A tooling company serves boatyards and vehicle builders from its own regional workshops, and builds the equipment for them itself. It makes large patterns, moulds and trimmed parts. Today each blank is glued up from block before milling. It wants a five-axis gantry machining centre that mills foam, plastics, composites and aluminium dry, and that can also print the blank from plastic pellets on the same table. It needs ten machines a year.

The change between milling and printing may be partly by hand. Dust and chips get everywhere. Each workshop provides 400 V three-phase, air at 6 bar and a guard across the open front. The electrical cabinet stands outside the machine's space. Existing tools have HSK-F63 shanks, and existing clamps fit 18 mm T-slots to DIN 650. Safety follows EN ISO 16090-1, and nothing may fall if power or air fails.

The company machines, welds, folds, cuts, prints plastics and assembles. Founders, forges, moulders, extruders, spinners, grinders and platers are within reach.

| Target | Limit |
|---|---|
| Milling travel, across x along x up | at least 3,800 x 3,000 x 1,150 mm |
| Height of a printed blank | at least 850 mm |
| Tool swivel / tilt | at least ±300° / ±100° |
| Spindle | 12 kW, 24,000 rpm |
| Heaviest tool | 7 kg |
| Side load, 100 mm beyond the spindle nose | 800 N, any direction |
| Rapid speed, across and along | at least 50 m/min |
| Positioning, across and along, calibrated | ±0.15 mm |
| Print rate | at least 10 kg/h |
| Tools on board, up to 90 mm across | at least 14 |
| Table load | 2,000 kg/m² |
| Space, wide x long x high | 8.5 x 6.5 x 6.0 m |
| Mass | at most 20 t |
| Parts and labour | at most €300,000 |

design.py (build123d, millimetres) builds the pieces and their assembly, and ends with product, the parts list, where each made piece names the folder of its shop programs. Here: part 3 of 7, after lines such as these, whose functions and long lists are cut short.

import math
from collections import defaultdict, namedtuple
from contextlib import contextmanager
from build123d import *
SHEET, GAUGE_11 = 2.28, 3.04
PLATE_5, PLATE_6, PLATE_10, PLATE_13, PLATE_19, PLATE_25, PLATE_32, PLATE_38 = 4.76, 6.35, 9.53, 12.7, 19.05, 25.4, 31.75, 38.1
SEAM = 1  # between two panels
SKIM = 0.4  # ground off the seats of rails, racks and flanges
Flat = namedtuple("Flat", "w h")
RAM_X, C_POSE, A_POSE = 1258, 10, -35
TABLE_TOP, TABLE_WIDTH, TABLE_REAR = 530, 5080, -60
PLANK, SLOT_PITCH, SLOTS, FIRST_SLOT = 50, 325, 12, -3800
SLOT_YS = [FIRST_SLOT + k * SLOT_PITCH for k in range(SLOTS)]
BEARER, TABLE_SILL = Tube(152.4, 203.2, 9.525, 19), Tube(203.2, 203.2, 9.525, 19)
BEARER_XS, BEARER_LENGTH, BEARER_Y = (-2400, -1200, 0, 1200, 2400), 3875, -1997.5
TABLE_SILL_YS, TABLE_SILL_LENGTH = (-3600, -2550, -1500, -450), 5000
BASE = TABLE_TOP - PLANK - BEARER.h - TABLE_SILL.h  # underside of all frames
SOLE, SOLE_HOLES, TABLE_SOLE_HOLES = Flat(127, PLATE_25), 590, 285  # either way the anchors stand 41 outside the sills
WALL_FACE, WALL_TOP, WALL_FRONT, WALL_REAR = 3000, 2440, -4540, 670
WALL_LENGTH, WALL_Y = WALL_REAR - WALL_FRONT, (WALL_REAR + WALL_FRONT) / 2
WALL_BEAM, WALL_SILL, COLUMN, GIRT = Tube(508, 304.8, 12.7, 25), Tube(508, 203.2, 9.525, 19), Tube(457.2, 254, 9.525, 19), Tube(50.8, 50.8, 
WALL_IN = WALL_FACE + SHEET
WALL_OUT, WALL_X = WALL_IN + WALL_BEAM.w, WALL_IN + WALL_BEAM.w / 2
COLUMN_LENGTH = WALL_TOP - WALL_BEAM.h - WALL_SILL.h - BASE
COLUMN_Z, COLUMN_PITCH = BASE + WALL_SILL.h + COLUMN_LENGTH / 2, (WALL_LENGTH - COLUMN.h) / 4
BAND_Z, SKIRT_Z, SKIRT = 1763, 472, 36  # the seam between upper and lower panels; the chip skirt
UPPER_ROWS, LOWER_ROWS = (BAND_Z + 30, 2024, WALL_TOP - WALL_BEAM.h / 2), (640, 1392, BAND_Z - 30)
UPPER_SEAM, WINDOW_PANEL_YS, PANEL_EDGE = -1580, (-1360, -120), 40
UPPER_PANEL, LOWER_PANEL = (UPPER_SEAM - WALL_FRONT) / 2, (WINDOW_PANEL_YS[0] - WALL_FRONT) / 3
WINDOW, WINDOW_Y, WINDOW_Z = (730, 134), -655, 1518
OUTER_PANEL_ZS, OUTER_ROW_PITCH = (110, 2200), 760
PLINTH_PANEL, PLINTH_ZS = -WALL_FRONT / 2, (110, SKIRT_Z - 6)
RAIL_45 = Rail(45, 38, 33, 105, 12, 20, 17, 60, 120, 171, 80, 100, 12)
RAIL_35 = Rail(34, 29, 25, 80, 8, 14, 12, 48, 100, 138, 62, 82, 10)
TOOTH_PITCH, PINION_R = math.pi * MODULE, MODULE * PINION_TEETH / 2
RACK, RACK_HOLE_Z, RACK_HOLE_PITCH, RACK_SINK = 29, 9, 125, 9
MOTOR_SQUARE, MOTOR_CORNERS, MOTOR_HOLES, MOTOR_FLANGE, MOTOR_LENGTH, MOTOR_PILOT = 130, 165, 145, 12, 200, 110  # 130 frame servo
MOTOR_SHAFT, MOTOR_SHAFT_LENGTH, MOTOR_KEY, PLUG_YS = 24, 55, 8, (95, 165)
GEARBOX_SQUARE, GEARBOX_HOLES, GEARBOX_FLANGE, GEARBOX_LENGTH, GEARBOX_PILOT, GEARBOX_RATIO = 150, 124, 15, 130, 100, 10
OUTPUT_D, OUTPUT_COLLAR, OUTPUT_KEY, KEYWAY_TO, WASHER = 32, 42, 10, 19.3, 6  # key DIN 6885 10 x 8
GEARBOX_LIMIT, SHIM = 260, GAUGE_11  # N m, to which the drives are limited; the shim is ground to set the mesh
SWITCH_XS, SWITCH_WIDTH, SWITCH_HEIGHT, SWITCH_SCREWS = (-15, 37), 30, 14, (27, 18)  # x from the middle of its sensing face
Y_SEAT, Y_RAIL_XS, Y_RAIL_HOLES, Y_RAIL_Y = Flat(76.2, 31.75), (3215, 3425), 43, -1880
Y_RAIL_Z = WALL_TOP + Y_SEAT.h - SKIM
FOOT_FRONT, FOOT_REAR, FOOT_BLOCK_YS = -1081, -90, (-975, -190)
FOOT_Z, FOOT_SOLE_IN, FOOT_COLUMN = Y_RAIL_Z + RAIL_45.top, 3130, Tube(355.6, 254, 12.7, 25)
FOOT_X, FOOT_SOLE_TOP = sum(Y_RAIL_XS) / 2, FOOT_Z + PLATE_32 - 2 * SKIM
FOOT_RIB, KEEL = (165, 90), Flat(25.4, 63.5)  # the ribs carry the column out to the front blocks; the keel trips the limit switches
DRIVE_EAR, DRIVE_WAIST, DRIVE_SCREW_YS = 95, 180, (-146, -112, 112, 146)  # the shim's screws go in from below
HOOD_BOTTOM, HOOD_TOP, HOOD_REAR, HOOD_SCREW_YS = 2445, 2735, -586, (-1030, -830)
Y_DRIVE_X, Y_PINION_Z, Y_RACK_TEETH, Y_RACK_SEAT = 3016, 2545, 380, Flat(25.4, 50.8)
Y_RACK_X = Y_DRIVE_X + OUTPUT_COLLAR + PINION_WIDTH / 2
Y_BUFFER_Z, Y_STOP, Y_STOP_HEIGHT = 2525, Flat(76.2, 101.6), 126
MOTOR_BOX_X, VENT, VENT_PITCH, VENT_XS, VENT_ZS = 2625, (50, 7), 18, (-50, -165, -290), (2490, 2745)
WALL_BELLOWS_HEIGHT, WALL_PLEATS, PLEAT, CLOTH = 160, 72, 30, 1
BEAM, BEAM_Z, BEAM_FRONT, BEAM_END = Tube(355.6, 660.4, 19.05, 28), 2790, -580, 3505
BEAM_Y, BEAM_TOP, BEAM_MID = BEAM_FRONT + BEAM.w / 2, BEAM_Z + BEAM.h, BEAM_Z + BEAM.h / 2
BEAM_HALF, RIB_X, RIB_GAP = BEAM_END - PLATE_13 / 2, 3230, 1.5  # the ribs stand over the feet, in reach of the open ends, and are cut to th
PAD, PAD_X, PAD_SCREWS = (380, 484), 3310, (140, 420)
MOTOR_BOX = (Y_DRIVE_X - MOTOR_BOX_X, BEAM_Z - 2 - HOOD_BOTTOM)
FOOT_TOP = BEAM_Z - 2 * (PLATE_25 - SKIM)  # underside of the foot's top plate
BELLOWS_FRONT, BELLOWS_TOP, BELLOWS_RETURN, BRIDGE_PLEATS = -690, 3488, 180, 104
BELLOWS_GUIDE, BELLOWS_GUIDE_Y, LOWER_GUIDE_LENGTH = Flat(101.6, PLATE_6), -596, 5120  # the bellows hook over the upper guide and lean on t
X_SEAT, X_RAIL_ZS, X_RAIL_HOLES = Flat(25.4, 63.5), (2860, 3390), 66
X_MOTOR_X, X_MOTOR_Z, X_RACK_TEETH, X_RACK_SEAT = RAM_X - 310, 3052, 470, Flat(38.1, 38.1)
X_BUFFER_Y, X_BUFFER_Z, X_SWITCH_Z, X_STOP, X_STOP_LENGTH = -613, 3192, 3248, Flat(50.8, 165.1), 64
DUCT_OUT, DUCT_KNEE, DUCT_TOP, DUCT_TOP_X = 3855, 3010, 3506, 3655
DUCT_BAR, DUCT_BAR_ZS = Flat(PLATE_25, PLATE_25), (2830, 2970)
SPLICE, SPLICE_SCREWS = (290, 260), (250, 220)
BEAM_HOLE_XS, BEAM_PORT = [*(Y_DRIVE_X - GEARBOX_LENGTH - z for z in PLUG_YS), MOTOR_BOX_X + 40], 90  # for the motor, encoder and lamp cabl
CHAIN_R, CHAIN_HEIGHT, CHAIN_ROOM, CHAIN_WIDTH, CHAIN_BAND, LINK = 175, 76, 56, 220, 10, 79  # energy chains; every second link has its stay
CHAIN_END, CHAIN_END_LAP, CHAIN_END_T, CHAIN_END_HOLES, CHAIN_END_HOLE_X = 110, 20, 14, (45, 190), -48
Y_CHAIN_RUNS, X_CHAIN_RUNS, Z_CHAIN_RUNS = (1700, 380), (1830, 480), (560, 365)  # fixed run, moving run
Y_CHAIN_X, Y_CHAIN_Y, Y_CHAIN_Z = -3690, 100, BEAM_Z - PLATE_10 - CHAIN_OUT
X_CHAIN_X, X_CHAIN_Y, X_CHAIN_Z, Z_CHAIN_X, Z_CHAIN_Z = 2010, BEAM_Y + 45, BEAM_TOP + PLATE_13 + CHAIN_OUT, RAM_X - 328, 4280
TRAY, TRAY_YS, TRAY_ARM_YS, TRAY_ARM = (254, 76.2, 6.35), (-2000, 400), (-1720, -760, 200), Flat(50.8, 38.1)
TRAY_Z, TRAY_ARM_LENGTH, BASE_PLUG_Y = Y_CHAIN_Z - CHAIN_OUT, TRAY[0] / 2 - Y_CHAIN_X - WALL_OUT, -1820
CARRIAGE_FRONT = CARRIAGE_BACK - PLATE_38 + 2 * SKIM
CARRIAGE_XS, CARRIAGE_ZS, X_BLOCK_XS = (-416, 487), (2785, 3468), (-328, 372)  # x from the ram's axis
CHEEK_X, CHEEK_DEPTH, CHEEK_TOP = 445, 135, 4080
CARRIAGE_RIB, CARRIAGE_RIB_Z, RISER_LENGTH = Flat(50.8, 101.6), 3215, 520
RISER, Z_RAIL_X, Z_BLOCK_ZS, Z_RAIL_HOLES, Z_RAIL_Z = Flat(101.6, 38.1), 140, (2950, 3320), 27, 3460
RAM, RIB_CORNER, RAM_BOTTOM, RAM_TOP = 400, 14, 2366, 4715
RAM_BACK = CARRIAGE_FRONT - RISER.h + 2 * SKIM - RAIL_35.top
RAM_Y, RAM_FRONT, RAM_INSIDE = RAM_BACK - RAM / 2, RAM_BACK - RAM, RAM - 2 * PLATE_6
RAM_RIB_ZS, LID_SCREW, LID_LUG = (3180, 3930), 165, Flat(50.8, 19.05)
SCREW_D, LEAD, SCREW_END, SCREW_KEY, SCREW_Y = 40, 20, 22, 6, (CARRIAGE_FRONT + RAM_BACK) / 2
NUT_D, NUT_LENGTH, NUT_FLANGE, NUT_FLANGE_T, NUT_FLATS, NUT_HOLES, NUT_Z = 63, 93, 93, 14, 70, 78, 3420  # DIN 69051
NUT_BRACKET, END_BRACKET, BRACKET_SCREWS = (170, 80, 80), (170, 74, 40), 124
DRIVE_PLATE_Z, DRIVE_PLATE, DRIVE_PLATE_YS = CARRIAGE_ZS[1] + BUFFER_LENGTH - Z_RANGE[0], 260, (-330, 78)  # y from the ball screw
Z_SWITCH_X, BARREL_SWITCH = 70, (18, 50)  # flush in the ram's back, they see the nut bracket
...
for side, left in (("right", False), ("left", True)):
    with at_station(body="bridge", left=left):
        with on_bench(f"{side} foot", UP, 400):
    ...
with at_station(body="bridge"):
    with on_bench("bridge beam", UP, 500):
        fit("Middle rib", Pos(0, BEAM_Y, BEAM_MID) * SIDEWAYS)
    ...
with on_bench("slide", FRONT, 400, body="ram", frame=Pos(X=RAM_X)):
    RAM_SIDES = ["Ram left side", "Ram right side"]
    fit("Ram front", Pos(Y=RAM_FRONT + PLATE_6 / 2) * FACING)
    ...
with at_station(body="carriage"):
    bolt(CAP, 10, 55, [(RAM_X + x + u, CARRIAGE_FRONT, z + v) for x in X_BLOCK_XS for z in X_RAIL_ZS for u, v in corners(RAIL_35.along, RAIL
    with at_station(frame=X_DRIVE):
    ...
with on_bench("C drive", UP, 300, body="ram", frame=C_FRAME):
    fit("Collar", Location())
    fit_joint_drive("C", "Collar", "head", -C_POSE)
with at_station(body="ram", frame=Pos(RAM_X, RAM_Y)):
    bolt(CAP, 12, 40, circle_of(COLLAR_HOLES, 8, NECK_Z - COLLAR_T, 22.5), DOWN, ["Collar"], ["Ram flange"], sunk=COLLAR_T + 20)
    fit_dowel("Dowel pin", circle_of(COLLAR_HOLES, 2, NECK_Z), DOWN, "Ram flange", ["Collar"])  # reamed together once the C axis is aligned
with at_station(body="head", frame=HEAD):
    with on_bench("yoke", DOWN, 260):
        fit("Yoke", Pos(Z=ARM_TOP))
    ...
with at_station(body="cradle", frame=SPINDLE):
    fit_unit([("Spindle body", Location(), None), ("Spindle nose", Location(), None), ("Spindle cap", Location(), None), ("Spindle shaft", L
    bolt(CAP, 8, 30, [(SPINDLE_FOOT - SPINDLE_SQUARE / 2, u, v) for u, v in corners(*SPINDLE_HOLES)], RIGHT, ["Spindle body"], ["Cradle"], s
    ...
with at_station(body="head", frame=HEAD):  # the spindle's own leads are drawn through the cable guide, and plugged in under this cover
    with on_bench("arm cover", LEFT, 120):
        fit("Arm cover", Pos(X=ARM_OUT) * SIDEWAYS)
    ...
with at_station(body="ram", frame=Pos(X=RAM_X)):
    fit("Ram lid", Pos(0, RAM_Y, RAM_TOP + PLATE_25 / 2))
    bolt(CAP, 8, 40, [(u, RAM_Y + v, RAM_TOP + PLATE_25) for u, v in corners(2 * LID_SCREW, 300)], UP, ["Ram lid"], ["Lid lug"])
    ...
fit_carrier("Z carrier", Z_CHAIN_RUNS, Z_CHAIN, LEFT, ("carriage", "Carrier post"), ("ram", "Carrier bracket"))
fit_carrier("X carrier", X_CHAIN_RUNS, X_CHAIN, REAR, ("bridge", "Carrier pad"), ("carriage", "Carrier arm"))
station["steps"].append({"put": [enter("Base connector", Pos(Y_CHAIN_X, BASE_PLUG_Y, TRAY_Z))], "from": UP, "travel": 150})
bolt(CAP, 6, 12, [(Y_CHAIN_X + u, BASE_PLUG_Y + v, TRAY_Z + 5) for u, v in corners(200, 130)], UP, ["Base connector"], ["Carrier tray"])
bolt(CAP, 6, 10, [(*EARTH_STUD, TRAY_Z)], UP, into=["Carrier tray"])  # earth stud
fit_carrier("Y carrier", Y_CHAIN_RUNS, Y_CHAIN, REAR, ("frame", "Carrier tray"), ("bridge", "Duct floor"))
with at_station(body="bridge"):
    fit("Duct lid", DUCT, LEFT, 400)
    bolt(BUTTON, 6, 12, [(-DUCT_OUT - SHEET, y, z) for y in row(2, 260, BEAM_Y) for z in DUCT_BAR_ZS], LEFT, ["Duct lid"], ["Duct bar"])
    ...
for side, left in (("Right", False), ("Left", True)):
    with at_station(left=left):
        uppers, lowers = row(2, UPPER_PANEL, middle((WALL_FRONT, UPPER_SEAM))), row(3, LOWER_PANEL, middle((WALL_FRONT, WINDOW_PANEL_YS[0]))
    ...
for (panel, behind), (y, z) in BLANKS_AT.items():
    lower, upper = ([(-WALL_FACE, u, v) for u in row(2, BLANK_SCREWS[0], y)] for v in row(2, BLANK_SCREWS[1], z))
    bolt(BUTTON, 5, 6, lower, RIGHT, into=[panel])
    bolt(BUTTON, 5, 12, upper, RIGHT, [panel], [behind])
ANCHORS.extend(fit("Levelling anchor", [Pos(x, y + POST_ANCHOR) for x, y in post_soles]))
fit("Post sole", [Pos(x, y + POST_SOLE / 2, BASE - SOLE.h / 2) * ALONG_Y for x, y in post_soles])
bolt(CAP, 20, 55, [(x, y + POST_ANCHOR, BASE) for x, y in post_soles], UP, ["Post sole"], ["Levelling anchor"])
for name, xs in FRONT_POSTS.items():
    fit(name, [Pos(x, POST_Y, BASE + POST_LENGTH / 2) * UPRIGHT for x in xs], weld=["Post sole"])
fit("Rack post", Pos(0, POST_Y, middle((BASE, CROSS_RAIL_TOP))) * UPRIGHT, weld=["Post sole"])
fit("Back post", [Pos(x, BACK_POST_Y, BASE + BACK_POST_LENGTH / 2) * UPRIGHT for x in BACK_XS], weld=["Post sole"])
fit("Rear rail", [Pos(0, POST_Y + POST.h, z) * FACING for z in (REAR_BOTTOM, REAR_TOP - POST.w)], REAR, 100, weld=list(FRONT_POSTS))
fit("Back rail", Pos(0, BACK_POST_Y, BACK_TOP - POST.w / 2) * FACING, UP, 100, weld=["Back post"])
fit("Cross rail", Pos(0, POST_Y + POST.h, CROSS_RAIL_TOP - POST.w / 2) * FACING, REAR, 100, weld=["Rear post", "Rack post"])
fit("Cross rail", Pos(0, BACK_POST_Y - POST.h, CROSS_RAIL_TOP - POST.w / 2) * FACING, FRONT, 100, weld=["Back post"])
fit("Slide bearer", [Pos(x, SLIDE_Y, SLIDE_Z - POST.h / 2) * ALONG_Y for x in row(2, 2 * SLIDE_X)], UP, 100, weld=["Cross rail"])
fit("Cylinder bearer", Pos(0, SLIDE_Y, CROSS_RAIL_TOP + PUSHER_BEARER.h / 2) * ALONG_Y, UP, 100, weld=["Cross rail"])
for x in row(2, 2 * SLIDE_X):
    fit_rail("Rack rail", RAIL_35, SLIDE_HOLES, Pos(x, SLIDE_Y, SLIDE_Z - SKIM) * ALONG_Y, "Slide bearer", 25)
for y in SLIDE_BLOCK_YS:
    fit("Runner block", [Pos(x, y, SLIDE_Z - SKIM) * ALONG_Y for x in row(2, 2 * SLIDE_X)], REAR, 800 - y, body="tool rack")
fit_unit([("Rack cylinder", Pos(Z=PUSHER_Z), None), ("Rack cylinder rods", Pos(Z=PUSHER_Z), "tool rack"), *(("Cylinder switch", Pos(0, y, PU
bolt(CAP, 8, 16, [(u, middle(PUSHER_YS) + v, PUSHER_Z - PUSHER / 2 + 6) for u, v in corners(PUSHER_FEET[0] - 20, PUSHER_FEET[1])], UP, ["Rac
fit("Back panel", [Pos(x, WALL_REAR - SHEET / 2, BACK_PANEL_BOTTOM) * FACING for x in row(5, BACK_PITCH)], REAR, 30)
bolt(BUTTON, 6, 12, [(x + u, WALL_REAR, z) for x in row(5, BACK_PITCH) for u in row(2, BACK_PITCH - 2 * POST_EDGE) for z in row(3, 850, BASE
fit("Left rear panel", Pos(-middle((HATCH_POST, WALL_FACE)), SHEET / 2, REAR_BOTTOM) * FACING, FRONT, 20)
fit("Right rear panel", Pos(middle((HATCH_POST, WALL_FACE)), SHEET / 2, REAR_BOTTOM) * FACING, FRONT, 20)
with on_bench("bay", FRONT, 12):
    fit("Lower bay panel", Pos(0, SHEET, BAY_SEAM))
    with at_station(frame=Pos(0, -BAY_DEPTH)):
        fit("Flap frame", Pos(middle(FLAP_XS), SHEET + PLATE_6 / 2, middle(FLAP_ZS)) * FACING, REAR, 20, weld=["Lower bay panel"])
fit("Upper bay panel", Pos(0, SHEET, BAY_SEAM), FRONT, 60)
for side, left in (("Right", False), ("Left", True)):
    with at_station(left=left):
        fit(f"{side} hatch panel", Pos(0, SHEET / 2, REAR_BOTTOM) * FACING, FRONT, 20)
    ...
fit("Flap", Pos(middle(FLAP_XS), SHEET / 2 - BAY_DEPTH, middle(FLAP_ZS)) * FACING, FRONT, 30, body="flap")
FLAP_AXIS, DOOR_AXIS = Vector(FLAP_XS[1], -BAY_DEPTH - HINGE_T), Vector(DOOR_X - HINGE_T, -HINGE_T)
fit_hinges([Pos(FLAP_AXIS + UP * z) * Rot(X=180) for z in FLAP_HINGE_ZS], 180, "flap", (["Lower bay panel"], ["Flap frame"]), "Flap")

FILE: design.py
with at_station(body="tool rack"):
    TOOL_BAR_Y = SLIDE_FACE - TOOL_BAR.w / 2
    with on_bench("tool rack", FRONT, 750):
        fit("Slide pad", [Pos(x, middle(SLIDE_BLOCK_YS), SLIDE_ARM_Z - PLATE_13 / 2) for x in row(2, 2 * SLIDE_X)])
        fit("Slide arm", [Pos(x, SLIDE_FACE + SLIDE_ARM_LENGTH / 2, SLIDE_ARM_Z + POST.w / 2) * ALONG_Y * FACING for x in row(2, 2 * SLIDE_X)], weld=["Slide pad"])
        fit("Slide plate", Pos(0, SLIDE_FACE - PLATE_13 / 2, middle(SLIDE_PLATE_ZS)) * FACING, FRONT, weld=["Slide arm"])
        for way in (LEFT, RIGHT):
            fit("Rack hanger", Pos(way.X * (SLIDE_X + (POST.h + PLATE_19) / 2), SLIDE_FACE, TOOL_BAR_TOP) * SIDEWAYS, way, weld=["Slide arm"])
        fit("Tool bar", Pos(0, TOOL_BAR_Y, TOOL_BAR_TOP - TOOL_BAR.h / 2), DOWN, weld=["Rack hanger"])
        for way in (LEFT, RIGHT):
            fit("Tool bar cap", Pos(way.X * (TOOL_BAR_LENGTH + GAUGE_11) / 2, TOOL_BAR_Y, TOOL_BAR_TOP - TOOL_BAR.h / 2) * SIDEWAYS, way, weld=["Tool bar"])
        for x in row(*TOOL_BAR_VENTS[:2]):
            wall_hole("Tool bar", TOOL_BAR_VENTS[2], (x, SLIDE_FACE - TOOL_BAR.w, TOOL_BAR_TOP - TOOL_BAR.h / 2), FRONT)
        fit("Tool gripper", [Pos(x, GRIPPER_Y, TOOL_BAR_TOP) for x in row(GRIPPERS, GRIPPER_PITCH)], UP, 50)
        bolt(CAP, 6, 30, [(x + u, GRIPPER_Y, TOOL_BAR_TOP + GRIPPER_T) for x in row(GRIPPERS, GRIPPER_PITCH) for u in row(2, GRIPPER_HOLES)], UP, ["Tool gripper"], ["Tool bar"])
    bolt(CAP, 10, 25, [(x + u, y + v, SLIDE_ARM_Z) for x in row(2, 2 * SLIDE_X) for y in SLIDE_BLOCK_YS for u, v in corners(RAIL_35.across, RAIL_35.along)], UP, ["Slide pad"], ["Runner block"])
    fit("Slide strap", Pos(0, SLIDE_FACE - PLATE_13 - STRAP.h / 2, middle(STRAP_ZS)) * UPRIGHT, FRONT, 30)
    bolt(CAP, 8, 25, [(x, SLIDE_FACE - PLATE_13 - STRAP.h, z) for x in row(2, 26) for z in (PUSHER_Z, middle(SLIDE_PLATE_ZS) - 3)], FRONT, ["Slide strap"], ["Rack cylinder rods", "Slide plate"])
fit("Magazine hood", Pos(0, MAGAZINE_Y, MAGAZINE_TOP), UP, 350)
bolt(BUTTON, 6, 16, [(x, WALL_REAR + SHEET, BACK_TOP - POST.w / 2) for x in row(2, 800)], REAR, ["Magazine hood", "Back panel"], ["Back rail"])
bolt(BUTTON, 5, 6, [(x, MAGAZINE_Y, MAGAZINE_TOP - 150) for x in row(4, 138, -310)], FRONT, into=["Magazine hood"])
bolt(BUTTON, 5, 6, [(x, -BAY_DEPTH, BAY_SEAM + 60) for x in row(2, 715)], FRONT, into=["Upper bay panel"])
with at_station(frame=Pos(STOP_BUTTON[0], 0, STOP_BUTTON[1]) * FACING):
    fit_unit([("Stop button box", Location(), None), ("Stop button", Location(), None)], UP, 50)
    bolt_to_sheet(BUTTON, 16, [(0, v, 4) for v in row(2, 92)], UP, 4, ["Stop button box"], "Right hatch panel", singly=True)
with at_station(frame=Pos(HOOK[0], 0, HOOK[1]) * FACING):
    fit("Hose hook", Location(), UP, 50)
    bolt_to_sheet(BUTTON, 16, [(0, v, 4) for v in row(2, 100)], UP, 4, ["Hose hook"], "Right hatch panel")

# ---- the extruder on its swinging stand; a plunger locks the arm at either stop
fit_anchored_soles([STAND_AT], ALONG_Y)
fit("Stand post", Pos(*STAND_AT, BASE + STAND_POST_LENGTH / 2) * UPRIGHT, UP, 100, weld=["Sole"])
fit("Stand head", STAND * Pos(Z=STAND_HEAD_Z - STAND_Z - PLATE_19 / 2), UP, 50, weld=["Stand post"])
with at_station(frame=STAND * Pos(Z=STAND_HEAD_Z - STAND_Z)):
    fit_stud("Barrel switch", *BARREL_SWITCH, circle_of(2 * INDEX_R, 1, 0, STAND_SWING + STAND_SWITCH_ANGLE), UP, into=["Stand head"])
    for angle in (0, STAND_SWING):
        wall_hole("Stand head", DOWELS["Small dowel"][0], circle_of(2 * INDEX_R, 1, 0, 180 + angle)[0], UP)
with on_bench("stand arm", UP, 40, body="stand", frame=STAND):
    fit("Stand arm", Location())
    for place, way in ((Location(), UP), (Pos(Z=-STAND_ARM) * Rot(X=180), DOWN)):
        SEAMS.append((fit("Stand bush", place, way, 20)[0], "Stand arm", "press"))
    STOPS["stand"] = fit_dowel("Dowel pin", [(STAND_STOP_R, 0, -STAND_ARM)], DOWN, "Stand arm", proud=12)
    fit_dowel("Dowel pin", [(x, 0, 0) for x in row(2, 2 * STAND_PIN_X, STAND_REACH)], UP, "Stand arm", proud=12)
    fit_stud("Plunger body", *PLUNGER, [(-INDEX_R, 0, 0)], UP, into=["Stand arm"], sunk=20)
    station["steps"][-1]["put"].append(enter("Plunger pin", Pos(X=-INDEX_R), body="plunger"))
    with at_station(frame=EXTRUDER):  # a dummy socket keeps the extruder's plug, and two blind couplings its hoses
        fit_socket(Pos(*PARKING_AT, -STAND_ARM) * ALONG_Y * Rot(Y=180), "Stand arm", plugged=True)
        fit_stud("Quick coupling", COUPLING_THREAD, 21, [(x, PARKING_AT[1], -STAND_ARM) for x in PARKED_HOSE_XS], DOWN, into=["Stand arm"])
    with on_bench("extruder", UP, 18, frame=EXTRUDER):
        fit("Extruder adapter", Location())
        for way in (FRONT, REAR):
            fit_stud("Quick coupling", COUPLING_THREAD, 21, [(COOLANT_X, way.Y * ADAPTER_WIDTH / 2, ADAPTER_T / 2)], way, into=["Extruder adapter"])
        fit("Feed housing", FEED_SEAT)
        with at_station(frame=EXTRUDER * FEED_SEAT * INLET_AXIS):
            fit("Inlet tube", Pos(X=-FEED_D / 2 - INLET_LENGTH / 2), LEFT, 60, bond=["Feed housing"])
        fit("Barrel", Location(), DOWN, 50)
        bolt(CAP, 10, 60, circle_of(BARREL_HOLES, 4, -BARREL_FLANGE_T, 45), DOWN, ["Barrel", "Extruder adapter"], ["Feed housing"])
        with at_station(frame=EXTRUDER * Rot(Z=-90)):  # their terminals lie toward the fork's mouth
            for z in HEATER_ZS:
                SEAMS.append((fit("Heater band", Pos(Z=z), DOWN, BARREL_LENGTH + z + HEATER_LENGTH)[0], "Barrel", "clamp"))
            bolt(CAP, 6, 30, [(HEATER_SCREW_X, -14, z) for z in HEATER_ZS], FRONT, into=["Heater band"])
        for name, way in (("Pressure sensor", RIGHT), ("Rupture disc", LEFT)):
            fit_stud(name, *MELT_PORT, [way * BARREL_D / 2 + UP * MELT_PORT_Z], way, into=["Barrel"])
        fit("Nozzle", Pos(Z=-BARREL_LENGTH) * Rot(X=180), DOWN, 30)
        bolt(CAP, 6, 20, circle_of(NOZZLE_HOLES, 4, -BARREL_LENGTH - 10, 45), DOWN, ["Nozzle"], ["Barrel"])
        with at_station(frame=EXTRUDER * Pos(Z=-BARREL_LENGTH) * Rot(X=180)):
            SEAMS.append((fit("Nozzle heater", Location(), UP, 40)[0], "Nozzle", "clamp"))
            bolt(CAP, 4, 16, [(NOZZLE_SCREW_X, -7, middle(NOZZLE_HEATER_ZS))], FRONT, into=["Nozzle heater"])
        with at_station(frame=EXTRUDER_DRIVE):
            fit_geared_servo("extruder", "Feed housing", fit_extruder_screw, 700)
        fit("Dock plate", Pos(DOCK_FACE - DOCK_PLATE.h / 2, 0, ADAPTER_T + DOCK_PLATE_LENGTH / 2) * ALONG_Y * UPRIGHT, RIGHT, 60)
        bolt(CAP, 10, 50, [(DOCK_FACE - DOCK_PLATE.h / 2, y, 0) for y in row(3, 45)], DOWN, ["Extruder adapter"], ["Dock plate"])
        fit_stud("Pull stud", 12, 20, [(DOCK_FACE, 0, DOCK_Z)], RIGHT, into=["Dock plate"])
        fit_dowel("Dowel pin", [(DOCK_FACE, 0, DOCK_Z - DOCK_INDEX)], RIGHT, "Dock plate", proud=10)
        with at_station(frame=EXTRUDER * Plane((EXTRUDER_BOX_AT[0], DOCK_PLATE.w / 2, EXTRUDER_BOX_AT[1]), LEFT, REAR).location):
            fit("Extruder box", Location(), UP, 40)
            bolt(CAP, 5, 16, [(EXTRUDER_BOX_AT[0] - DOCK_FACE + DOCK_PLATE.h / 2, v, 5) for v in row(2, EXTRUDER_BOX[1] - 50)], UP, into=["Dock plate"], sunk=EXTRUDER_BOX[2])
    and_then(REAR, 300)
    SEAMS.append(("Extruder adapter-1", "Stand arm", "rests"))
and_then(FRONT, 700)
fit("Stand pivot", Pos(*STAND_AT, STAND_HEAD_Z), UP, 45)
bolt(CAP, 16, 60, [(*STAND_AT, STAND_HEAD_Z + PIVOT_LENGTH + PIVOT_COLLAR[1])], UP, into=["Stand head"])

# ---- corner door
JAMB_Y = DOOR_Y + SHEET
fit("Door jamb", Pos(WALL_FACE, JAMB_Y, middle((JAMB_BOTTOM, REAR_TOP))) * Plane((0, 0, 0), DOWN, REAR).location, LEFT, 50)
bolt_to_sheet(BUTTON, 16, [(WALL_FACE - JAMB[2], JAMB_Y + 25, z) for z in (560, 1100, 1680)], LEFT, JAMB[2], ["Door jamb"], "Right window panel")
bolt(BUTTON, 5, 12, [(WALL_FACE - JAMB[2], JAMB_Y + 25, UPPER_ROWS[1])], LEFT, ["Door jamb", "Right upper panel"], ["Upper girt"])
fit_in_wall("Door magnet", MAGNET[0], [(MAGNET_AT[0], JAMB_Y, MAGNET_AT[1])], FRONT, "Door jamb", "glue")
fit("Door plinth", Pos(0, DOOR_Y + SHEET / 2, JAMB_BOTTOM) * FACING, FRONT, 30)
bolt_to_sheet(BUTTON, 12, [(WALL_FACE - 28, DOOR_Y, z) for z in row(2, 30, middle((JAMB_BOTTOM, DOOR_BOTTOM)))], FRONT, SHEET, ["Door plinth"], "Door jamb")
fit("Door interlock", Pos(WALL_FACE, DOOR_Y - 30, LATCH_Z) * Rot(Z=180) * SIDEWAYS, LEFT, 40)
bolt_to_sheet(BUTTON, 16, [(WALL_FACE - 4, DOOR_Y - 30, z) for z in row(2, 70, LATCH_Z)], LEFT, 4, ["Door interlock"], "Right window panel")
with at_station(body="door"):
    fit("Door", Pos(DOOR_X, DOOR_Y, DOOR_BOTTOM), FRONT, 600)
    fit_handle(Pos(DOOR_HANDLE_X, DOOR_Y, DOOR_HANDLE_Z) * FACING * Rot(Z=90), "Door", sheet=True)
    fit("Door latch", Pos(DOOR_EDGE, DOOR_Y, LATCH_Z) * FACING, FRONT, 40)
    bolt_to_sheet(BUTTON, 16, [(DOOR_EDGE - 90, DOOR_Y - 4, z) for z in row(2, 36, LATCH_Z)], FRONT, 4, ["Door latch"], "Door")
fit_hinges([Pos(DOOR_AXIS + UP * z) * Rot(Z=180) for z in DOOR_HINGE_ZS], 90, "door", (["Right rear panel"], ["Door post"]), "Door")
GUARD_SCREWS = [(0, v, 4) for v in row(2, GUARD_SENSOR - 18)]
with at_station(frame=Pos(WALL_FACE, *WINDOW_SENSOR) * Rot(Z=180) * SIDEWAYS):  # both look forward along the wall, down the gangway beside the table, where the head never comes
    fit("Guard sensor", Location(), UP, 40)
    bolt_to_sheet(BUTTON, 16, GUARD_SCREWS, UP, 4, ["Guard sensor"], "Right window panel")
with at_station(frame=Pos(WALL_FACE, *DOOR_SENSOR) * Rot(Z=180) * SIDEWAYS):
    fit("Guard sensor", Location(), UP, 40)
    bolt_to_sheet(BUTTON, 16, GUARD_SCREWS[:1], UP, 4, ["Guard sensor"], "Right upper panel")
    bolt(BUTTON, 5, 16, GUARD_SCREWS[1:], UP, ["Guard sensor", "Right upper panel"], ["Wall beam"])

# ---- holes for the cables; the interlock and the stop button have their own glands at the back
fit_grommet("Small grommet", [(WALL_FACE, y, z) for y, z in (DOOR_LEAD, WINDOW_LEAD)], LEFT, "Right upper panel")
wall_hole("Right window panel", 14, (WALL_FACE, DOOR_Y - 30, LATCH_Z), LEFT)
wall_hole("Right hatch panel", 14, (STOP_BUTTON[0], 0, STOP_BUTTON[1]), FRONT)
with at_station(frame=C_FRAME):
    wall_hole("Motor can", 11, (0, CAN_D / 2, CAN_LEAD_Z), REAR)

# ================================================================ outlines and forms that pieces are cut from
SKIRTED = [(0, BAND_Z - SKIRT_Z), (0, 0), (-SKIRT, -SKIRT)]
BAY_LINE = [(x, y - SHEET) for x, y in ((-BAY / 2 - BAY_FLANGE, 0), (-BAY / 2, 0), (-BAY / 2, -BAY_DEPTH), (BAY / 2, -BAY_DEPTH), (BAY / 2, 0), (BAY / 2 + BAY_FLANGE, 0))]
DUCT_LINE = [(BEAM_END + PLATE_13 - x, z - BEAM_Z) for x, z in ((BEAM_END + PLATE_13, DUCT_TOP), (DUCT_TOP_X, DUCT_TOP), (DUCT_OUT, DUCT_KNEE), (DUCT_OUT, BEAM_Z))]
PELLET_INLET = Bore((INLET_AXIS * Pos(X=-115)).position, Plane(INLET_AXIS).x_dir, INLET_D, 113, False, 0, 113)
ADAPTER_WAYS = [Bore(Vector(x, 0, ADAPTER_T), DOWN, DOWELS["Dowel pin"][0] + 0.3, ADAPTER_T, True, 0, 0) for x in row(2, 2 * STAND_PIN_X)]
ADAPTER_WAYS += [Bore(Vector(COOLANT_X, -way.Y * ADAPTER_WIDTH / 2, ADAPTER_T / 2), way, 10, ADAPTER_WIDTH / 2, True, 0, 0) for way in (FRONT, REAR)]


def rear_plank_section():
    return plank_section(rear=TABLE_REAR - SLOT_YS[-1])


def hatch_panel_outline():
    area((BAY / 2 + BAY_FLANGE + SEAM, HATCH_POST), (0, REAR_TOP - REAR_BOTTOM))
    area((HATCH_XS[0] + 45, HATCH_XS[1] - 45), (HATCH_ZS[0] + 40 - REAR_BOTTOM, HATCH_ZS[1] - 40 - REAR_BOTTOM), 15, Mode.SUBTRACT)


def upper_rear_outline():
    area((UPPER_SEAM + SEAM / 2, WALL_REAR), (SEAM, WALL_TOP - BAND_Z))


def grommet(hole, bore):
    """A rubber sleeve with a collar, 0.3 over its hole."""
    barrel(hole + 8, (0, 3))
    barrel(hole + 0.3, (-6, 0))
    barrel(bore, (-6, 3), mode=Mode.SUBTRACT)


def hsk_shank(gauge):
    """Half the section of an HSK-F63 shank and its gripper groove, from the axis round to the collar's lower edge."""
    return [(d, gauge - z) for d, z in ((0, -25), (38.02, -25), (38.02, 0), (63, 0), (63, 14), (55, 16), (55, 20), (63, 22), (63, 26))]


def keyed_bore(d, key):
    Circle(d / 2 + 0.01)
    area((0, d / 2 + 3.3), row(2, key))


def servo_case():
    with BuildPart() as case:
        with BuildSketch():
            Rectangle(MOTOR_SQUARE, MOTOR_SQUARE)
            Circle(MOTOR_CORNERS / 2, mode=Mode.INTERSECT)
        extrude(amount=-MOTOR_FLANGE)
        with BuildSketch(Plane.XY.offset(-MOTOR_FLANGE)) as section:
            Rectangle(MOTOR_SQUARE, MOTOR_SQUARE)
            chamfer(section.vertices(), 40)
        extrude(amount=MOTOR_FLANGE + 60 - MOTOR_LENGTH)
        barrel(MOTOR_SQUARE - 4, (-MOTOR_LENGTH, 60 - MOTOR_LENGTH))
        fillet(case.edges().sort_by(Axis.Z)[0], 8)
        barrel(MOTOR_PILOT - 0.04, (0, 4))
        for x, z in zip(row(2, 30), PLUG_YS):  # power and encoder plugs
            barrel(28, (-MOTOR_SQUARE / 2 - 45, -MOTOR_SQUARE / 2 + 12), x, -z, Plane.XZ)
        barrel(70.6, (-130.1, -29.9), mode=Mode.SUBTRACT)
        barrel(30.1, (-30, 4), mode=Mode.SUBTRACT)
    return case.part


def servo_shaft():
    with BuildPart() as shaft:
        barrel(70, (-130, -30))
        barrel(30, (-30, 4))
        barrel(MOTOR_SHAFT, (4, MOTOR_SHAFT_LENGTH))
        block((0, MOTOR_SHAFT / 2 + 3), row(2, MOTOR_KEY - 0.02), (12, MOTOR_SHAFT_LENGTH - 3))
    return shaft.part


def pulley(teeth, bore, key, hub):
    radius, half = pulley_radius(teeth), BELT_WIDTH / 2 + 1
    with BuildPart() as wheel:
        with BuildSketch():
            Circle(radius)
            with PolarLocations(radius - 0.8, teeth):
                Circle(2.6, mode=Mode.SUBTRACT)
        extrude(amount=half, both=True)
        for zs in ((-half - 2, -half), (half, half + 2)):
            barrel(2 * radius + 8, zs)
        barrel(52, hub)
        with BuildSketch():
            keyed_bore(bore, key)
        extrude(amount=50, both=True, mode=Mode.SUBTRACT)
    return wheel.part


def hinge_leaf(width, screws, fixed):
    """A leaf along +x. The fixed one has the outer knuckles and the pin."""
    side, half = -1 if fixed else 1, HINGE_LENGTH / 2
    with BuildPart() as leaf:
        block((0, width), (0, side * HINGE_T), row(2, HINGE_LENGTH))
        barrel(2 * HINGE_T + 0.6, row(2, HINGE_LENGTH), mode=Mode.SUBTRACT)
        for zs in [(-half, -half / 2), (half / 2, half)] if fixed else [row(2, half - 0.4)]:
            barrel(2 * HINGE_T - 0.6, zs)
            block((0, HINGE_T + 2), (0, side * (HINGE_T - 0.4)), zs)
        with Locations([Plane((screws, 0, z), z_dir=(0, -side, 0)) for z in row(2, HINGE_HOLES)]):
            CounterBoreHole(CLEARANCE[5] / 2, 5.5, HINGE_T / 2)
        barrel(8 if fixed else 8.1, (-half, half), mode=Mode.ADD if fixed else Mode.SUBTRACT)
    return leaf.part


def cover_form(inset):
    """The rounded side cover of the arm, or the room in it."""
    depth, top = COVER_DEPTH - inset, ARM_TOP - 4 - inset
    with BuildPart() as form:
        with BuildSketch():
            arm_outline(inset, top)
        extrude(amount=-depth)
        with BuildSketch(Plane.YZ):
            outline((top, -10), (top, -depth), (top - COVER_SLOPE, -depth))
        extrude(amount=ARM_WIDTH, both=True, mode=Mode.SUBTRACT)
        fillet(form.edges().group_by(Axis.Z)[0].filter_by(lambda e: e.center().Y < top - COVER_SLOPE - 1), COVER_ROUND - inset)
    return form.part


def cap_screw(d, length):
    """ISO 4762, to its head's sizes."""
    head, key = {3: (5.5, 2.5), 4: (7, 3), 5: (8.5, 4), 6: (10, 5), 8: (13, 6), 10: (16, 8), 12: (18, 10), 16: (24, 14), 20: (30, 17)}[d]
    return socket_screw([(d, 0), (head, 0), (head, 0.9 * d), (head - 0.2 * d, d), (0, d)], d, length, key, d)


def button_screw(d, length):
    """ISO 7380."""
    head, key = {5: (9.5, 3), 6: (10.5, 4), 8: (14, 5)}[d]
    return socket_screw([(d, 0), (head, 0), (head, 0.1 * d), (0.75 * head, 0.38 * d), (0.5 * head, 0.55 * d), (0, 0.55 * d)], d, length, key, 0.55 * d)


def set_screw(d, length):
    """ISO 4026."""
    return socket_screw([(d, 0), (0, 0)], d, length, d / 2, 0)


def socket_screw(head, d, length, key, top):
    with BuildPart() as screw:
        with BuildSketch(Plane.XZ):
            lathe_outline((0, -length), (0.76 * d, -length), (d, 0.12 * d - length), *head)
        revolve(axis=Axis.Z)
        with BuildSketch(Plane.XY.offset(top)):
            RegularPolygon(key / 2, 6, major_radius=False)
        extrude(amount=-0.4 * d, mode=Mode.SUBTRACT)
    return screw.part


# ================================================================ table
def make_sole():
    with BuildPart() as part:
        with BuildSketch(Plane.YZ):
            Rectangle(*SOLE)
        extrude(amount=(SOLE_HOLES + 70) / 2, both=True)
        screw_holes(part, "Sole")
    return part.part


def make_table_sole():
    with BuildPart() as part:
        with BuildSketch(Plane.YZ):
            Rectangle(*SOLE)
        extrude(amount=(TABLE_SOLE_HOLES + 70) / 2, both=True)
        screw_holes(part, "Table sole")
    return part.part


def make_table_sill():
    with BuildPart() as part:
        with BuildSketch(Plane.YZ):
            tube_section(TABLE_SILL)
        extrude(amount=TABLE_SILL_LENGTH / 2, both=True)
    return part.part


def make_table_bearer():
    with BuildPart() as part:
        with BuildSketch(Plane.YZ):
            tube_section(BEARER)
        extrude(amount=BEARER_LENGTH / 2, both=True)
        screw_holes(part, "Table bearer")
    return part.part


def make_bearer_cap():
    with BuildPart() as part:
        with BuildSketch():
            RectangleRounded(BEARER.w - BEARER.wall, BEARER.h - BEARER.wall, BEARER.r)
        extrude(amount=PLATE_5 / 2, both=True)
    return part.part


def make_front_plank():
    with BuildPart() as part:
        with BuildSketch(Plane.YZ):
            outline(*plank_section(front=SLOT_PITCH / 2))
        extrude(amount=TABLE_WIDTH / 2, both=True)
        screw_holes(part, "Front plank")
    return part.part


def make_table_plank():
    with BuildPart() as part:
        with BuildSketch(Plane.YZ):
            outline(*plank_section())
        extrude(amount=TABLE_WIDTH / 2, both=True)
        screw_holes(part, "Table plank")
    return part.part


def make_rear_plank():
    with BuildPart() as part:
        with BuildSketch(Plane.YZ):
            outline(*rear_plank_section())
        extrude(amount=TABLE_WIDTH / 2, both=True)
        screw_holes(part, "Rear plank")
    return part.part


# ================================================================ side walls
def make_wall_sill():
    with BuildPart() as part:
        with BuildSketch(Plane.YZ):
            tube_section(WALL_SILL)
        extrude(amount=WALL_LENGTH / 2, both=True)
        screw_holes(part, "Wall sill")
    return part.part


def make_wall_column():
    with BuildPart() as part:
        with BuildSketch(Plane.YZ):
            tube_section(COLUMN)
        extrude(amount=COLUMN_LENGTH / 2, both=True)
        screw_holes(part, "Wall column")
    return part.part


def make_wall_beam():
    with BuildPart() as part:
        with BuildSketch(Plane.YZ):
            tube_section(WALL_BEAM)
        extrude(amount=WALL_LENGTH / 2, both=True)
        screw_holes(part, "Wall beam")
    return part.part


def make_lower_girt():
    with BuildPart() as part:
        with BuildSketch(Plane.YZ):
            tube_section(GIRT)
        extrude(amount=WALL_LENGTH / 2, both=True)
        screw_holes(part, "Lower girt")
    return part.part


def make_upper_girt():
    with BuildPart() as part:
        with BuildSketch(Plane.YZ):
            tube_section(GIRT)
        extrude(amount=WALL_LENGTH / 2, both=True)
        screw_holes(part, "Upper girt")
    return part.part


def make_y_rail_seat():
    with BuildPart() as part:
        with BuildSketch(Plane.YZ):
            Rectangle(*Y_SEAT)
        extrude(amount=Y_RAIL_HOLES * RAIL_45.pitch / 2, both=True)
        skim(part, "Y rail seat", UP)
        screw_holes(part, "Y rail seat")
    return part.part


def make_y_rack_seat():
    with BuildPart() as part:
        with BuildSketch(Plane.YZ):
            Rectangle(*Y_RACK_SEAT)
        extrude(amount=round(Y_RACK_TEETH * TOOTH_PITCH) / 2, both=True)
        skim(part, "Y rack seat", REAR)
        screw_holes(part, "Y rack seat")
    return part.part


def make_y_stop():
    with BuildPart() as part:
        with BuildSketch(Plane.YZ):
            Rectangle(*Y_STOP)
        extrude(amount=Y_STOP_HEIGHT / 2, both=True)
        screw_holes(part, "Y stop")
    return part.part


def make_tray_arm():
    with BuildPart() as part:
        with BuildSketch(Plane.YZ):
            Rectangle(*TRAY_ARM)
        extrude(amount=TRAY_ARM_LENGTH / 2, both=True)
    return part.part


def make_carrier_tray():
    with BuildPart() as part:
        with BuildSketch(Plane.YZ):
            area(row(2, TRAY[0]), (0, TRAY[1]))
            area(row(2, TRAY[0] - 2 * TRAY[2]), (TRAY[2], TRAY[1]), mode=Mode.SUBTRACT)
        extrude(amount=span(TRAY_YS) / 2, both=True)
        screw_holes(part, "Carrier tray")
    return part.part


def make_wall_end_plate():
    with BuildPart() as part:
        with BuildSketch():
            area(row(2, WALL_BEAM.w), (0, WALL_TOP + WALL_BELLOWS_HEIGHT - BASE - 40), 5)
        extrude(amount=PLATE_5 / 2, both=True)
        screw_holes(part, "Wall end plate")
    return part.part


def make_plinth_panel():
    with BuildPart() as part:
        with BuildSketch():
            area(row(2, PLINTH_PANEL - SEAM), PLINTH_ZS)
        extrude(amount=SHEET / 2, both=True)
        screw_holes(part, "Plinth panel")
    return part.part


def make_upper_panel():
    with BuildPart() as part:
        with BuildSketch():
            area(row(2, UPPER_PANEL - SEAM), (SEAM, WALL_TOP - BAND_Z))
        extrude(amount=SHEET / 2, both=True)
        screw_holes(part, "Upper panel")
    return part.part


def make_right_upper_panel():
    with BuildPart() as part:
        with BuildSketch():
            upper_rear_outline()
        extrude(amount=SHEET / 2, both=True)
        screw_holes(part, "Right upper panel")
    return part.part


def make_left_upper_panel():
    with BuildPart() as part:
        with BuildSketch():
            upper_rear_outline()
        extrude(amount=SHEET / 2, both=True)
        screw_holes(part, "Left upper panel")
    return part.part


def make_lower_rear_panel():
    with BuildPart() as part:
        with BuildSketch():
            area((WINDOW_PANEL_YS[1] + SEAM / 2, WALL_REAR), (0, BAND_Z - SKIRT_Z))
        extrude(amount=SHEET / 2, both=True)
        screw_holes(part, "Lower rear panel")
    return part.part


def make_lower_panel():
    with BuildPart() as part:
        with BuildSketch(Plane.XZ) as section:
            folded_section(section, SKIRTED)
        extrude(amount=(LOWER_PANEL - SEAM) / 2, both=True)
        screw_holes(part, "Lower panel")
    return part.part


def make_right_window_panel():
    with BuildPart() as part:
        with BuildSketch(Plane.XZ) as section:
            folded_section(section, SKIRTED)
        extrude(amount=(span(WINDOW_PANEL_YS) - SEAM) / 2, both=True)
        block((0, SHEET), row(2, WINDOW[0], WINDOW_Y - middle(WINDOW_PANEL_YS)), row(2, WINDOW[1], WINDOW_Z - SKIRT_Z), Mode.SUBTRACT)
        screw_holes(part, "Right window panel")
    return part.part


def make_left_window_panel():
    with BuildPart() as part:
        with BuildSketch(Plane.XZ) as section:
            folded_section(section, SKIRTED)
        extrude(amount=(span(WINDOW_PANEL_YS) - SEAM) / 2, both=True)
        block((0, SHEET), row(2, WINDOW[0], middle(WINDOW_PANEL_YS) - WINDOW_Y), row(2, WINDOW[1], WINDOW_Z - SKIRT_Z), Mode.SUBTRACT)
        screw_holes(part, "Left window panel")
    return part.part


def make_window_plate():
    with BuildPart() as part:
        with BuildSketch():
            RectangleRounded(WINDOW[0] + 30, WINDOW[1] + 56, 5)
        extrude(amount=PLATE_6 / 2, both=True)
        screw_holes(part, "Window plate")
    return part.part


def make_outer_panel():
    with BuildPart() as part:
        with BuildSketch():
            area(row(2, COLUMN_PITCH - SEAM), [z - COLUMN_Z for z in OUTER_PANEL_ZS])
        extrude(amount=SHEET / 2, both=True)
        screw_holes(part, "Outer panel")
    return part.part


# ================================================================ feet
def make_foot_sole():
    with BuildPart() as part:
        with BuildSketch():
            inner, step_in, outer = WALL_IN - FOOT_X, FOOT_SOLE_IN - FOOT_X, WALL_OUT - FOOT_X
            front, knee, rear = FOOT_FRONT + PLATE_13 - BEAM_Y, HOOD_REAR - 30 - BEAM_Y, FOOT_REAR - PLATE_13 - BEAM_Y
            outline((inner, front), (outer, front), (outer, rear), (step_in, rear), (step_in, knee), (inner, knee))
        extrude(amount=PLATE_32 / 2, both=True)
        skim(part, "Foot sole", UP, DOWN)
        screw_holes(part, "Foot sole")
    return part.part


def make_foot_column():
    with BuildPart() as part:
        with BuildSketch(Plane.YZ):
            tube_section(FOOT_COLUMN)
        extrude(amount=(FOOT_TOP - FOOT_SOLE_TOP) / 2, both=True)
    return part.part


def make_foot_rib():
    with BuildPart() as part:
        with BuildSketch():
            reach = FOOT_FRONT + PLATE_13 + 10 - BEAM_Y + FOOT_COLUMN.h / 2
            outline((0, 0), (0, FOOT_RIB[0]), (reach / 3, FOOT_RIB[0]), (reach, FOOT_RIB[1]), (reach, 0))
        extrude(amount=PLATE_25 / 2, both=True)
    return part.part


def make_foot_keel():
    with BuildPart() as part:
        with BuildSketch(Plane.YZ):
            Rectangle(*KEEL)
        extrude(amount=(FOOT_REAR - FOOT_FRONT) / 2 - PLATE_13, both=True)
    return part.part


def make_foot_top():
    with BuildPart() as part:
        with BuildSketch():
            area((WALL_FACE + 5 - PAD_X, PAD[0] / 2 + 15), row(2, PAD[1]), 10)
            for x in Y_RAIL_XS:  # a driver reaches the block screws through these
                for u in row(2, RAIL_45.across):
                    for y in row(2, 2 * (FOOT_BLOCK_YS[1] - RAIL_45.along / 2 - BEAM_Y)):
                        hole(x + u - PAD_X, y, 32)
        extrude(amount=PLATE_25 / 2, both=True)
        skim(part, "Foot top", UP)
        screw_holes(part, "Foot top")
    return part.part


def make_foot_end_plate():
    with BuildPart() as part:
        with BuildSketch():
            area(row(2, WALL_BEAM.w - 2), (HOOD_BOTTOM - WALL_TOP, HOOD_TOP - SHEET - 1 - WALL_TOP), 4)
            for x in (Y_RACK_X + RACK / 2, *Y_RAIL_XS):
                area(row(2, Y_SEAT.w + 8, x - WALL_X), (-20, Y_RAIL_Z + RAIL_45.h + 8 - WALL_TOP), 6, Mode.SUBTRACT)
            area(row(2, SWITCH_WIDTH + 16, FOOT_X - WALL_X), (-20, FOOT_Z - KEEL.h - WALL_TOP), 6, Mode.SUBTRACT)  # passes over the limit switch
        extrude(amount=PLATE_13 / 2, both=True)
    return part.part


def make_y_drive_plate():
    with BuildPart() as part:
        with BuildSketch() as sketch:
            top = FOOT_TOP - SHIM - Y_PINION_Z
            area(row(2, BEAM.w), (top - DRIVE_EAR, top))
            area(row(2, DRIVE_WAIST), (-GEARBOX_SQUARE / 2 - 5, top))
            fillet(sketch.vertices().filter_by(lambda v: abs(v.X) < DRIVE_WAIST / 2 + 1 and 0 < v.Y < top - 1), 10)
            Circle(GEARBOX_PILOT / 2, mode=Mode.SUBTRACT)
        extrude(amount=PLATE_25)
        screw_holes(part, "Y drive plate")
    return part.part


def make_drive_shim():
    with BuildPart() as part:
        with BuildSketch():
            RectangleRounded(PLATE_25, BEAM.w, 2)
        extrude(amount=SHIM / 2, both=True)
        screw_holes(part, "Drive shim")
    return part.part


def make_pinion_washer():
    with BuildPart() as part:
        with BuildSketch(Plane.XZ):
            lathe_outline((CLEARANCE[12], 0), (44, 0), (44, WASHER - 1), (42, WASHER), (CLEARANCE[12], WASHER))
        revolve(axis=Axis.Z)
    return part.part


def make_motor_box():
    with BuildPart() as part:
        with BuildSketch(Plane.XZ) as section:
            folded_section(section, [(-MOTOR_BOX[0], MOTOR_BOX[1]), (-MOTOR_BOX[0], 0), (PLATE_25, 0)])
        extrude(amount=BEAM.w / 2, both=True)
        with BuildSketch(Plane.YZ.offset(-MOTOR_BOX[0])):
            vents([(y, z - HOOD_BOTTOM) for z in VENT_ZS for y in row(2, 190)])
            area(row(2, 40), (MOTOR_BOX[1] - 40, MOTOR_BOX[1]))  # for the lamp's cable
        extrude(amount=SHEET, mode=Mode.SUBTRACT)
    return part.part


def make_motor_box_side():
    with BuildPart() as part:
        with BuildSketch() as sketch:
            foot, under = WALL_FACE + 2 - Y_DRIVE_X, FOOT_TOP - 3 - HOOD_BOTTOM
            outline((-MOTOR_BOX[0], 0), (PLATE_25, 0), (PLATE_25, under), (foot, under), (foot, MOTOR_BOX[1]), (-MOTOR_BOX[0], MOTOR_BOX[1]))
            fillet(sketch.vertices().sort_by_distance((-MOTOR_BOX[0], 0, 0))[0], 5)
            vents([(x, z - HOOD_BOTTOM) for z, xs in zip(VENT_ZS, (VENT_XS, VENT_XS[1:])) for x in xs], Mode.SUBTRACT)
        extrude(amount=SHEET / 2, both=True)
        screw_holes(part, "Motor box side")
    return part.part


def make_foot_hood():
    with BuildPart() as part:
        half, drop = WALL_BEAM.w / 2 + SHEET, HOOD_BOTTOM - HOOD_TOP
        with BuildSketch(Plane.XZ) as section:
            folded_section(section, [(half, drop), (half, 0), (-half, 0), (-half, drop)])
        extrude(amount=FOOT_FRONT - HOOD_REAR)
        screw_holes(part, "Foot hood")
    return part.part


# ================================================================ bridge
def make_beam_half():
    with BuildPart() as part:
        with BuildSketch(Plane.YZ):
            tube_section(BEAM)
        extrude(amount=BEAM_HALF / 2, both=True)
        screw_holes(part, "Beam half")
    return part.part


def make_middle_rib():
    with BuildPart() as part:
        with BuildSketch():
            RectangleRounded(BEAM.w, BEAM.h, BEAM.r)
            SlotOverall(400, 160, rotation=90, mode=Mode.SUBTRACT)
        extrude(amount=PLATE_13 / 2, both=True)
    return part.part


def make_beam_rib():
    with BuildPart() as part:
        with BuildSketch():
            RectangleRounded(BEAM.w - 2 * (BEAM.wall + RIB_GAP), BEAM.h - 2 * (BEAM.wall + RIB_GAP), 25)
            SlotOverall(400, 160, rotation=90, mode=Mode.SUBTRACT)
        extrude(amount=PLATE_13 / 2, both=True)
    return part.part


def make_beam_pad():
    with BuildPart() as part:
        with BuildSketch():
            RectangleRounded(*PAD, 10)
        extrude(amount=PLATE_25 / 2, both=True)
        skim(part, "Beam pad", DOWN)
        screw_holes(part, "Beam pad")
    return part.part


def make_beam_end_plate():
    with BuildPart() as part:
        with BuildSketch():
            front, top = BELLOWS_FRONT - BEAM_Y, BELLOWS_TOP - BEAM_Z
            outline((front, -PLATE_10), (BEAM.w / 2, -PLATE_10), (BEAM.w / 2, BEAM.h), (front + BELLOWS_RETURN, BEAM.h), (front + BELLOWS_RETURN, top), (front, top))
            hole(0, BEAM.h / 2, BEAM_PORT)
        extrude(amount=PLATE_13 / 2, both=True)
    return part.part


def make_upper_bellows_guide():
    with BuildPart() as part:
        with BuildSketch(Plane.YZ):
            Rectangle(*BELLOWS_GUIDE)
        extrude(amount=BEAM_HALF / 2, both=True)
    return part.part


def make_lower_bellows_guide():
    with BuildPart() as part:
        with BuildSketch(Plane.YZ):
            Rectangle(*BELLOWS_GUIDE)
        extrude(amount=LOWER_GUIDE_LENGTH / 2, both=True)
    return part.part


def make_x_rail_seat():
    with BuildPart() as part:
        with BuildSketch(Plane.YZ):
            Rectangle(*X_SEAT)
        extrude(amount=X_RAIL_HOLES * RAIL_35.pitch / 2, both=True)
        skim(part, "X rail seat", FRONT)
        screw_holes(part, "X rail seat")
    return part.part


def make_x_rack_seat():
    with BuildPart() as part:
        with BuildSketch(Plane.YZ):
            Rectangle(*X_RACK_SEAT)
        extrude(amount=round(X_RACK_TEETH * TOOTH_PITCH) / 2, both=True)
        skim(part, "X rack seat", FRONT)
        screw_holes(part, "X rack seat")
    return part.part


def make_x_stop():
    with BuildPart() as part:
        with BuildSketch(Plane.YZ):
            Rectangle(*X_STOP)
        extrude(amount=X_STOP_LENGTH / 2, both=True)
        screw_holes(part, "X stop")
    return part.part


def make_carrier_pad():
    with BuildPart() as part:
        with BuildSketch():
            RectangleRounded(CHAIN_END + 10, CHAIN_WIDTH + 20, 5)
        extrude(amount=PLATE_13 / 2, both=True)
        screw_holes(part, "Carrier pad")
    return part.part


def make_glide_bar():
    with BuildPart() as part:
        with BuildSketch(Plane.YZ):
            Rectangle(*Flat(PLATE_25, PLATE_25))
        extrude(amount=2200 / 2, both=True)
    return part.part


def make_duct_floor():
    with BuildPart() as part:
        with BuildSketch():
            area((BEAM_END + PLATE_13 - DUCT_OUT + SHEET + 1, 0), row(2, BEAM.w))
            area(row(2, CHAIN_WIDTH, Y_CHAIN_X + BEAM_END + PLATE_13), (-160, 10), 10, Mode.SUBTRACT)  # cable way
        extrude(amount=PLATE_10 / 2, both=True)
        screw_holes(part, "Duct floor")
    return part.part


def make_duct_side():
    with BuildPart() as part:
        with BuildSketch() as sketch:
            outline(*DUCT_LINE, (0, 0))
            fillet(sketch.vertices().filter_by(lambda v: v.X < -1 and v.Y > 1), 4)
        extrude(amount=PLATE_5 / 2, both=True)
    return part.part


def make_duct_bar():
    with BuildPart() as part:
        with BuildSketch(Plane.YZ):
            Rectangle(*DUCT_BAR)
        extrude(amount=(BEAM.w - 2 * PLATE_5) / 2, both=True)
        screw_holes(part, "Duct bar")
    return part.part


def make_duct_lid():
    with BuildPart() as part:
        with BuildSketch(Plane.XZ) as section:
            folded_section(section, DUCT_LINE[::-1])
        extrude(amount=BEAM.w / 2, both=True)
        screw_holes(part, "Duct lid")
    return part.part


def make_splice_cover():
    with BuildPart() as part:
        with BuildSketch():
            RectangleRounded(*SPLICE, 8)
        extrude(amount=GAUGE_11 / 2, both=True)
        screw_holes(part, "Splice cover")
    return part.part


# ================================================================ carriage
def make_carriage_plate():
    with BuildPart() as part:
        with BuildSketch():
            area(CARRIAGE_XS, (0, span(CARRIAGE_ZS)))
            hole(X_MOTOR_X - RAM_X, X_MOTOR_Z - CARRIAGE_ZS[0], GEARBOX_PILOT + 3)  # the gearbox is shifted in it to set the mesh
        extrude(amount=PLATE_38 / 2, both=True)
        skim(part, "Carriage plate", UP, DOWN)
        screw_holes(part, "Carriage plate")
    return part.part


def make_carriage_rib():
    with BuildPart() as part:
        with BuildSketch(Plane.YZ):
            Rectangle(*CARRIAGE_RIB)
        extrude(amount=span(CARRIAGE_XS) / 2, both=True)
    return part.part


def make_carriage_cheek():
    with BuildPart() as part:
        with BuildSketch():
            height = CHEEK_TOP - CARRIAGE_ZS[0]
            outline((0, 0), (0, height), (-CHEEK_DEPTH / 2, height), (-CHEEK_DEPTH, CYLINDER_Z + 60 - CARRIAGE_ZS[0]), (-CHEEK_DEPTH, 0))
            hole(CYLINDER_Y - CARRIAGE_FRONT, AIR_PORT_Z - CARRIAGE_ZS[0], 32)  # from regulator to cylinder
        extrude(amount=PLATE_25 / 2, both=True)
        screw_holes(part, "Carriage cheek")
    return part.part


def make_cylinder_bracket():
    with BuildPart() as part:
        with BuildSketch():
            area((-CYLINDER_SQUARE / 2 - 8, CHEEK_X - PLATE_25 / 2 - CYLINDER_X), (-CYLINDER_SQUARE / 2 - 8, CARRIAGE_FRONT - CYLINDER_Y))
            hole(0, 0, CYLINDER_SPIGOT[0] + 2)
        extrude(amount=PLATE_25 / 2, both=True)
        screw_holes(part, "Cylinder bracket")
    return part.part


def make_carrier_arm():
    with BuildPart() as part:
        with BuildSketch():
            front, rear = (y - CARRIAGE_FRONT for y in row(2, CHAIN_WIDTH + 20, X_CHAIN_Y))
            tip = X_CHAIN_X - X_CHAIN_RUNS[1] - CHAIN_END + CHAIN_END_LAP - RAM_X - CHEEK_X
            outline((-50, 0), (50, 0), (50, front), (-50, rear), (tip, rear), (tip, front))
        extrude(amount=PLATE_13 / 2, both=True)
        screw_holes(part, "Carrier arm")
    return part.part


def make_carrier_post():
    with BuildPart() as part:
        with BuildSketch():
            foot = Z_CHAIN_Z - Z_CHAIN_RUNS[0] - CARRIAGE_ZS[1]
            area(row(2, CHAIN_WIDTH + 40), (-22, foot + CHAIN_END_LAP), 5)
            area(row(2, CHAIN_WIDTH - 4), (0, foot - CHAIN_END + CHAIN_END_LAP - 4), 12, Mode.SUBTRACT)  # cable way
        extrude(amount=PLATE_13 / 2, both=True)
        screw_holes(part, "Carrier post")
    return part.part


def make_block_riser():
    with BuildPart() as part:
        with BuildSketch(Plane.YZ):
            Rectangle(*RISER)
        extrude(amount=RISER_LENGTH / 2, both=True)
        skim(part, "Block riser", UP, DOWN)
        screw_holes(part, "Block riser")
    return part.part


def make_jack_block():
    with BuildPart() as part:
        with BuildSketch(Plane.YZ):
            Rectangle(*JACK)
        extrude(amount=JACK_LENGTH / 2, both=True)
        screw_holes(part, "Jack block")
    return part.part


def make_nut_bracket():
    with BuildPart() as part:
        with BuildSketch():
            area(row(2, NUT_BRACKET[0]), (-NUT_BRACKET[1] / 2, CARRIAGE_FRONT - SCREW_Y))
            Circle(NUT_D / 2, mode=Mode.SUBTRACT)
        extrude(amount=-NUT_BRACKET[2])
        screw_holes(part, "Nut bracket")
    return part.part


# ================================================================ ram
def make_ram_front():
    with BuildPart() as part:
        with BuildSketch():
            area(row(2, RAM), (RAM_BOTTOM, RAM_TOP))
            area(row(2, PLUG_PLATE[0] - 80), row(2, PLUG_PLATE[1] - 60, PLUG_PLATE_Z), 15, Mode.SUBTRACT)  # behind the plug plate
        extrude(amount=PLATE_6 / 2, both=True)
        screw_holes(part, "Ram front")
    return part.part

def make_ram_left_side():
    with BuildPart() as part:
        with BuildSketch():
            area((RAM_FRONT + PLATE_6, RAM_BACK), (RAM_BOTTOM, RAM_TOP))
            with Locations((Z_CHAIN_Y - CHAIN_R, CARRIER_PORT_Z)):
                RectangleRounded(*CARRIER_PORT, 25, mode=Mode.SUBTRACT)
        extrude(amount=PLATE_6 / 2, both=True)
        screw_holes(part, "Ram left side")
    return part.part


def make_ram_right_side():
    with BuildPart() as part:
        with BuildSketch():
            area((RAM_FRONT + PLATE_6, RAM_BACK), (RAM_BOTTOM, RAM_TOP))
            for port in (BOX_PORT, HOSE_PORT):
                hole(*port)
        extrude(amount=PLATE_6 / 2, both=True)
        screw_holes(part, "Ram right side")
    return part.part


def make_ram_rib():
    with BuildPart() as part:
        with BuildSketch():
            area(row(2, RAM_INSIDE), (-RAM_INSIDE / 2, RAM / 2 - PLATE_19 + SKIM), RIB_CORNER)
            RectangleRounded(RAM - 110, RAM - 110, 40, mode=Mode.SUBTRACT)
        extrude(amount=PLATE_10 / 2, both=True)
    return part.part


def make_ram_bulkhead():
    with BuildPart() as part:
        with BuildSketch():
            area(row(2, RAM_INSIDE), (-RAM_INSIDE / 2, RAM / 2), RIB_CORNER)
            area(row(2, MOTOR_SQUARE + 30), [SCREW_Y - BELT_CENTRES - RAM_Y + y for y in (-140, 80)], 15, Mode.SUBTRACT)
        extrude(amount=PLATE_19 / 2, both=True)
        screw_holes(part, "Ram bulkhead")
    return part.part


def make_ram_back():
    with BuildPart() as part:
        with BuildSketch():
            area(row(2, RAM_INSIDE), (0, DRIVE_PLATE_Z - PLATE_19 - RAM_BOTTOM))
        extrude(amount=PLATE_19 / 2, both=True)
        skim(part, "Ram back", DOWN)
        screw_holes(part, "Ram back")
    return part.part


def make_ram_flange():
    with BuildPart() as part:
        with BuildSketch():
            RectangleRounded(RAM + 6, RAM + 6, 10)
            Circle(COLLAR_SPIGOT / 2 + 2, mode=Mode.SUBTRACT)
        extrude(amount=PLATE_19 / 2, both=True)
        skim(part, "Ram flange", DOWN)
        screw_holes(part, "Ram flange")
    return part.part


def make_lid_lug():
    with BuildPart() as part:
        with BuildSketch(Plane.YZ):
            Rectangle(*LID_LUG)
        extrude(amount=(RAM - 50) / 2, both=True)
        screw_holes(part, "Lid lug")
    return part.part


def make_rod_bracket():
    with BuildPart() as part:
        with BuildSketch():
            reach, front = CYLINDER_X - RAM / 2 + 30, SOCKET_Y - CYLINDER_Y - 45
            outline((0, front), (SOCKET_X - RAM / 2 + 40, front), (reach, -30), (reach, 30), (10, 30), (0, 0))
            hole(SOCKET_X - RAM / 2, SOCKET_Y - CYLINDER_Y, SOCKET_BORE + 4)
        extrude(amount=PLATE_19 / 2, both=True)
        screw_holes(part, "Rod bracket")
    return part.part


def make_rod_gusset():
    with BuildPart() as part:
        with BuildSketch():
            outline((0, 0), (ROD_GUSSET, 0), (ROD_GUSSET, 10), (10, ROD_GUSSET), (0, ROD_GUSSET))
        extrude(amount=PLATE_13 / 2, both=True)
    return part.part


def make_shelf_pad():
    with BuildPart() as part:
        with BuildSketch():
            RectangleRounded(SHELF_SCREWS[0] + 36, SHELF_SCREWS[1] + 36, 5)
        extrude(amount=PLATE_13 / 2, both=True)
        screw_holes(part, "Shelf pad")
    return part.part
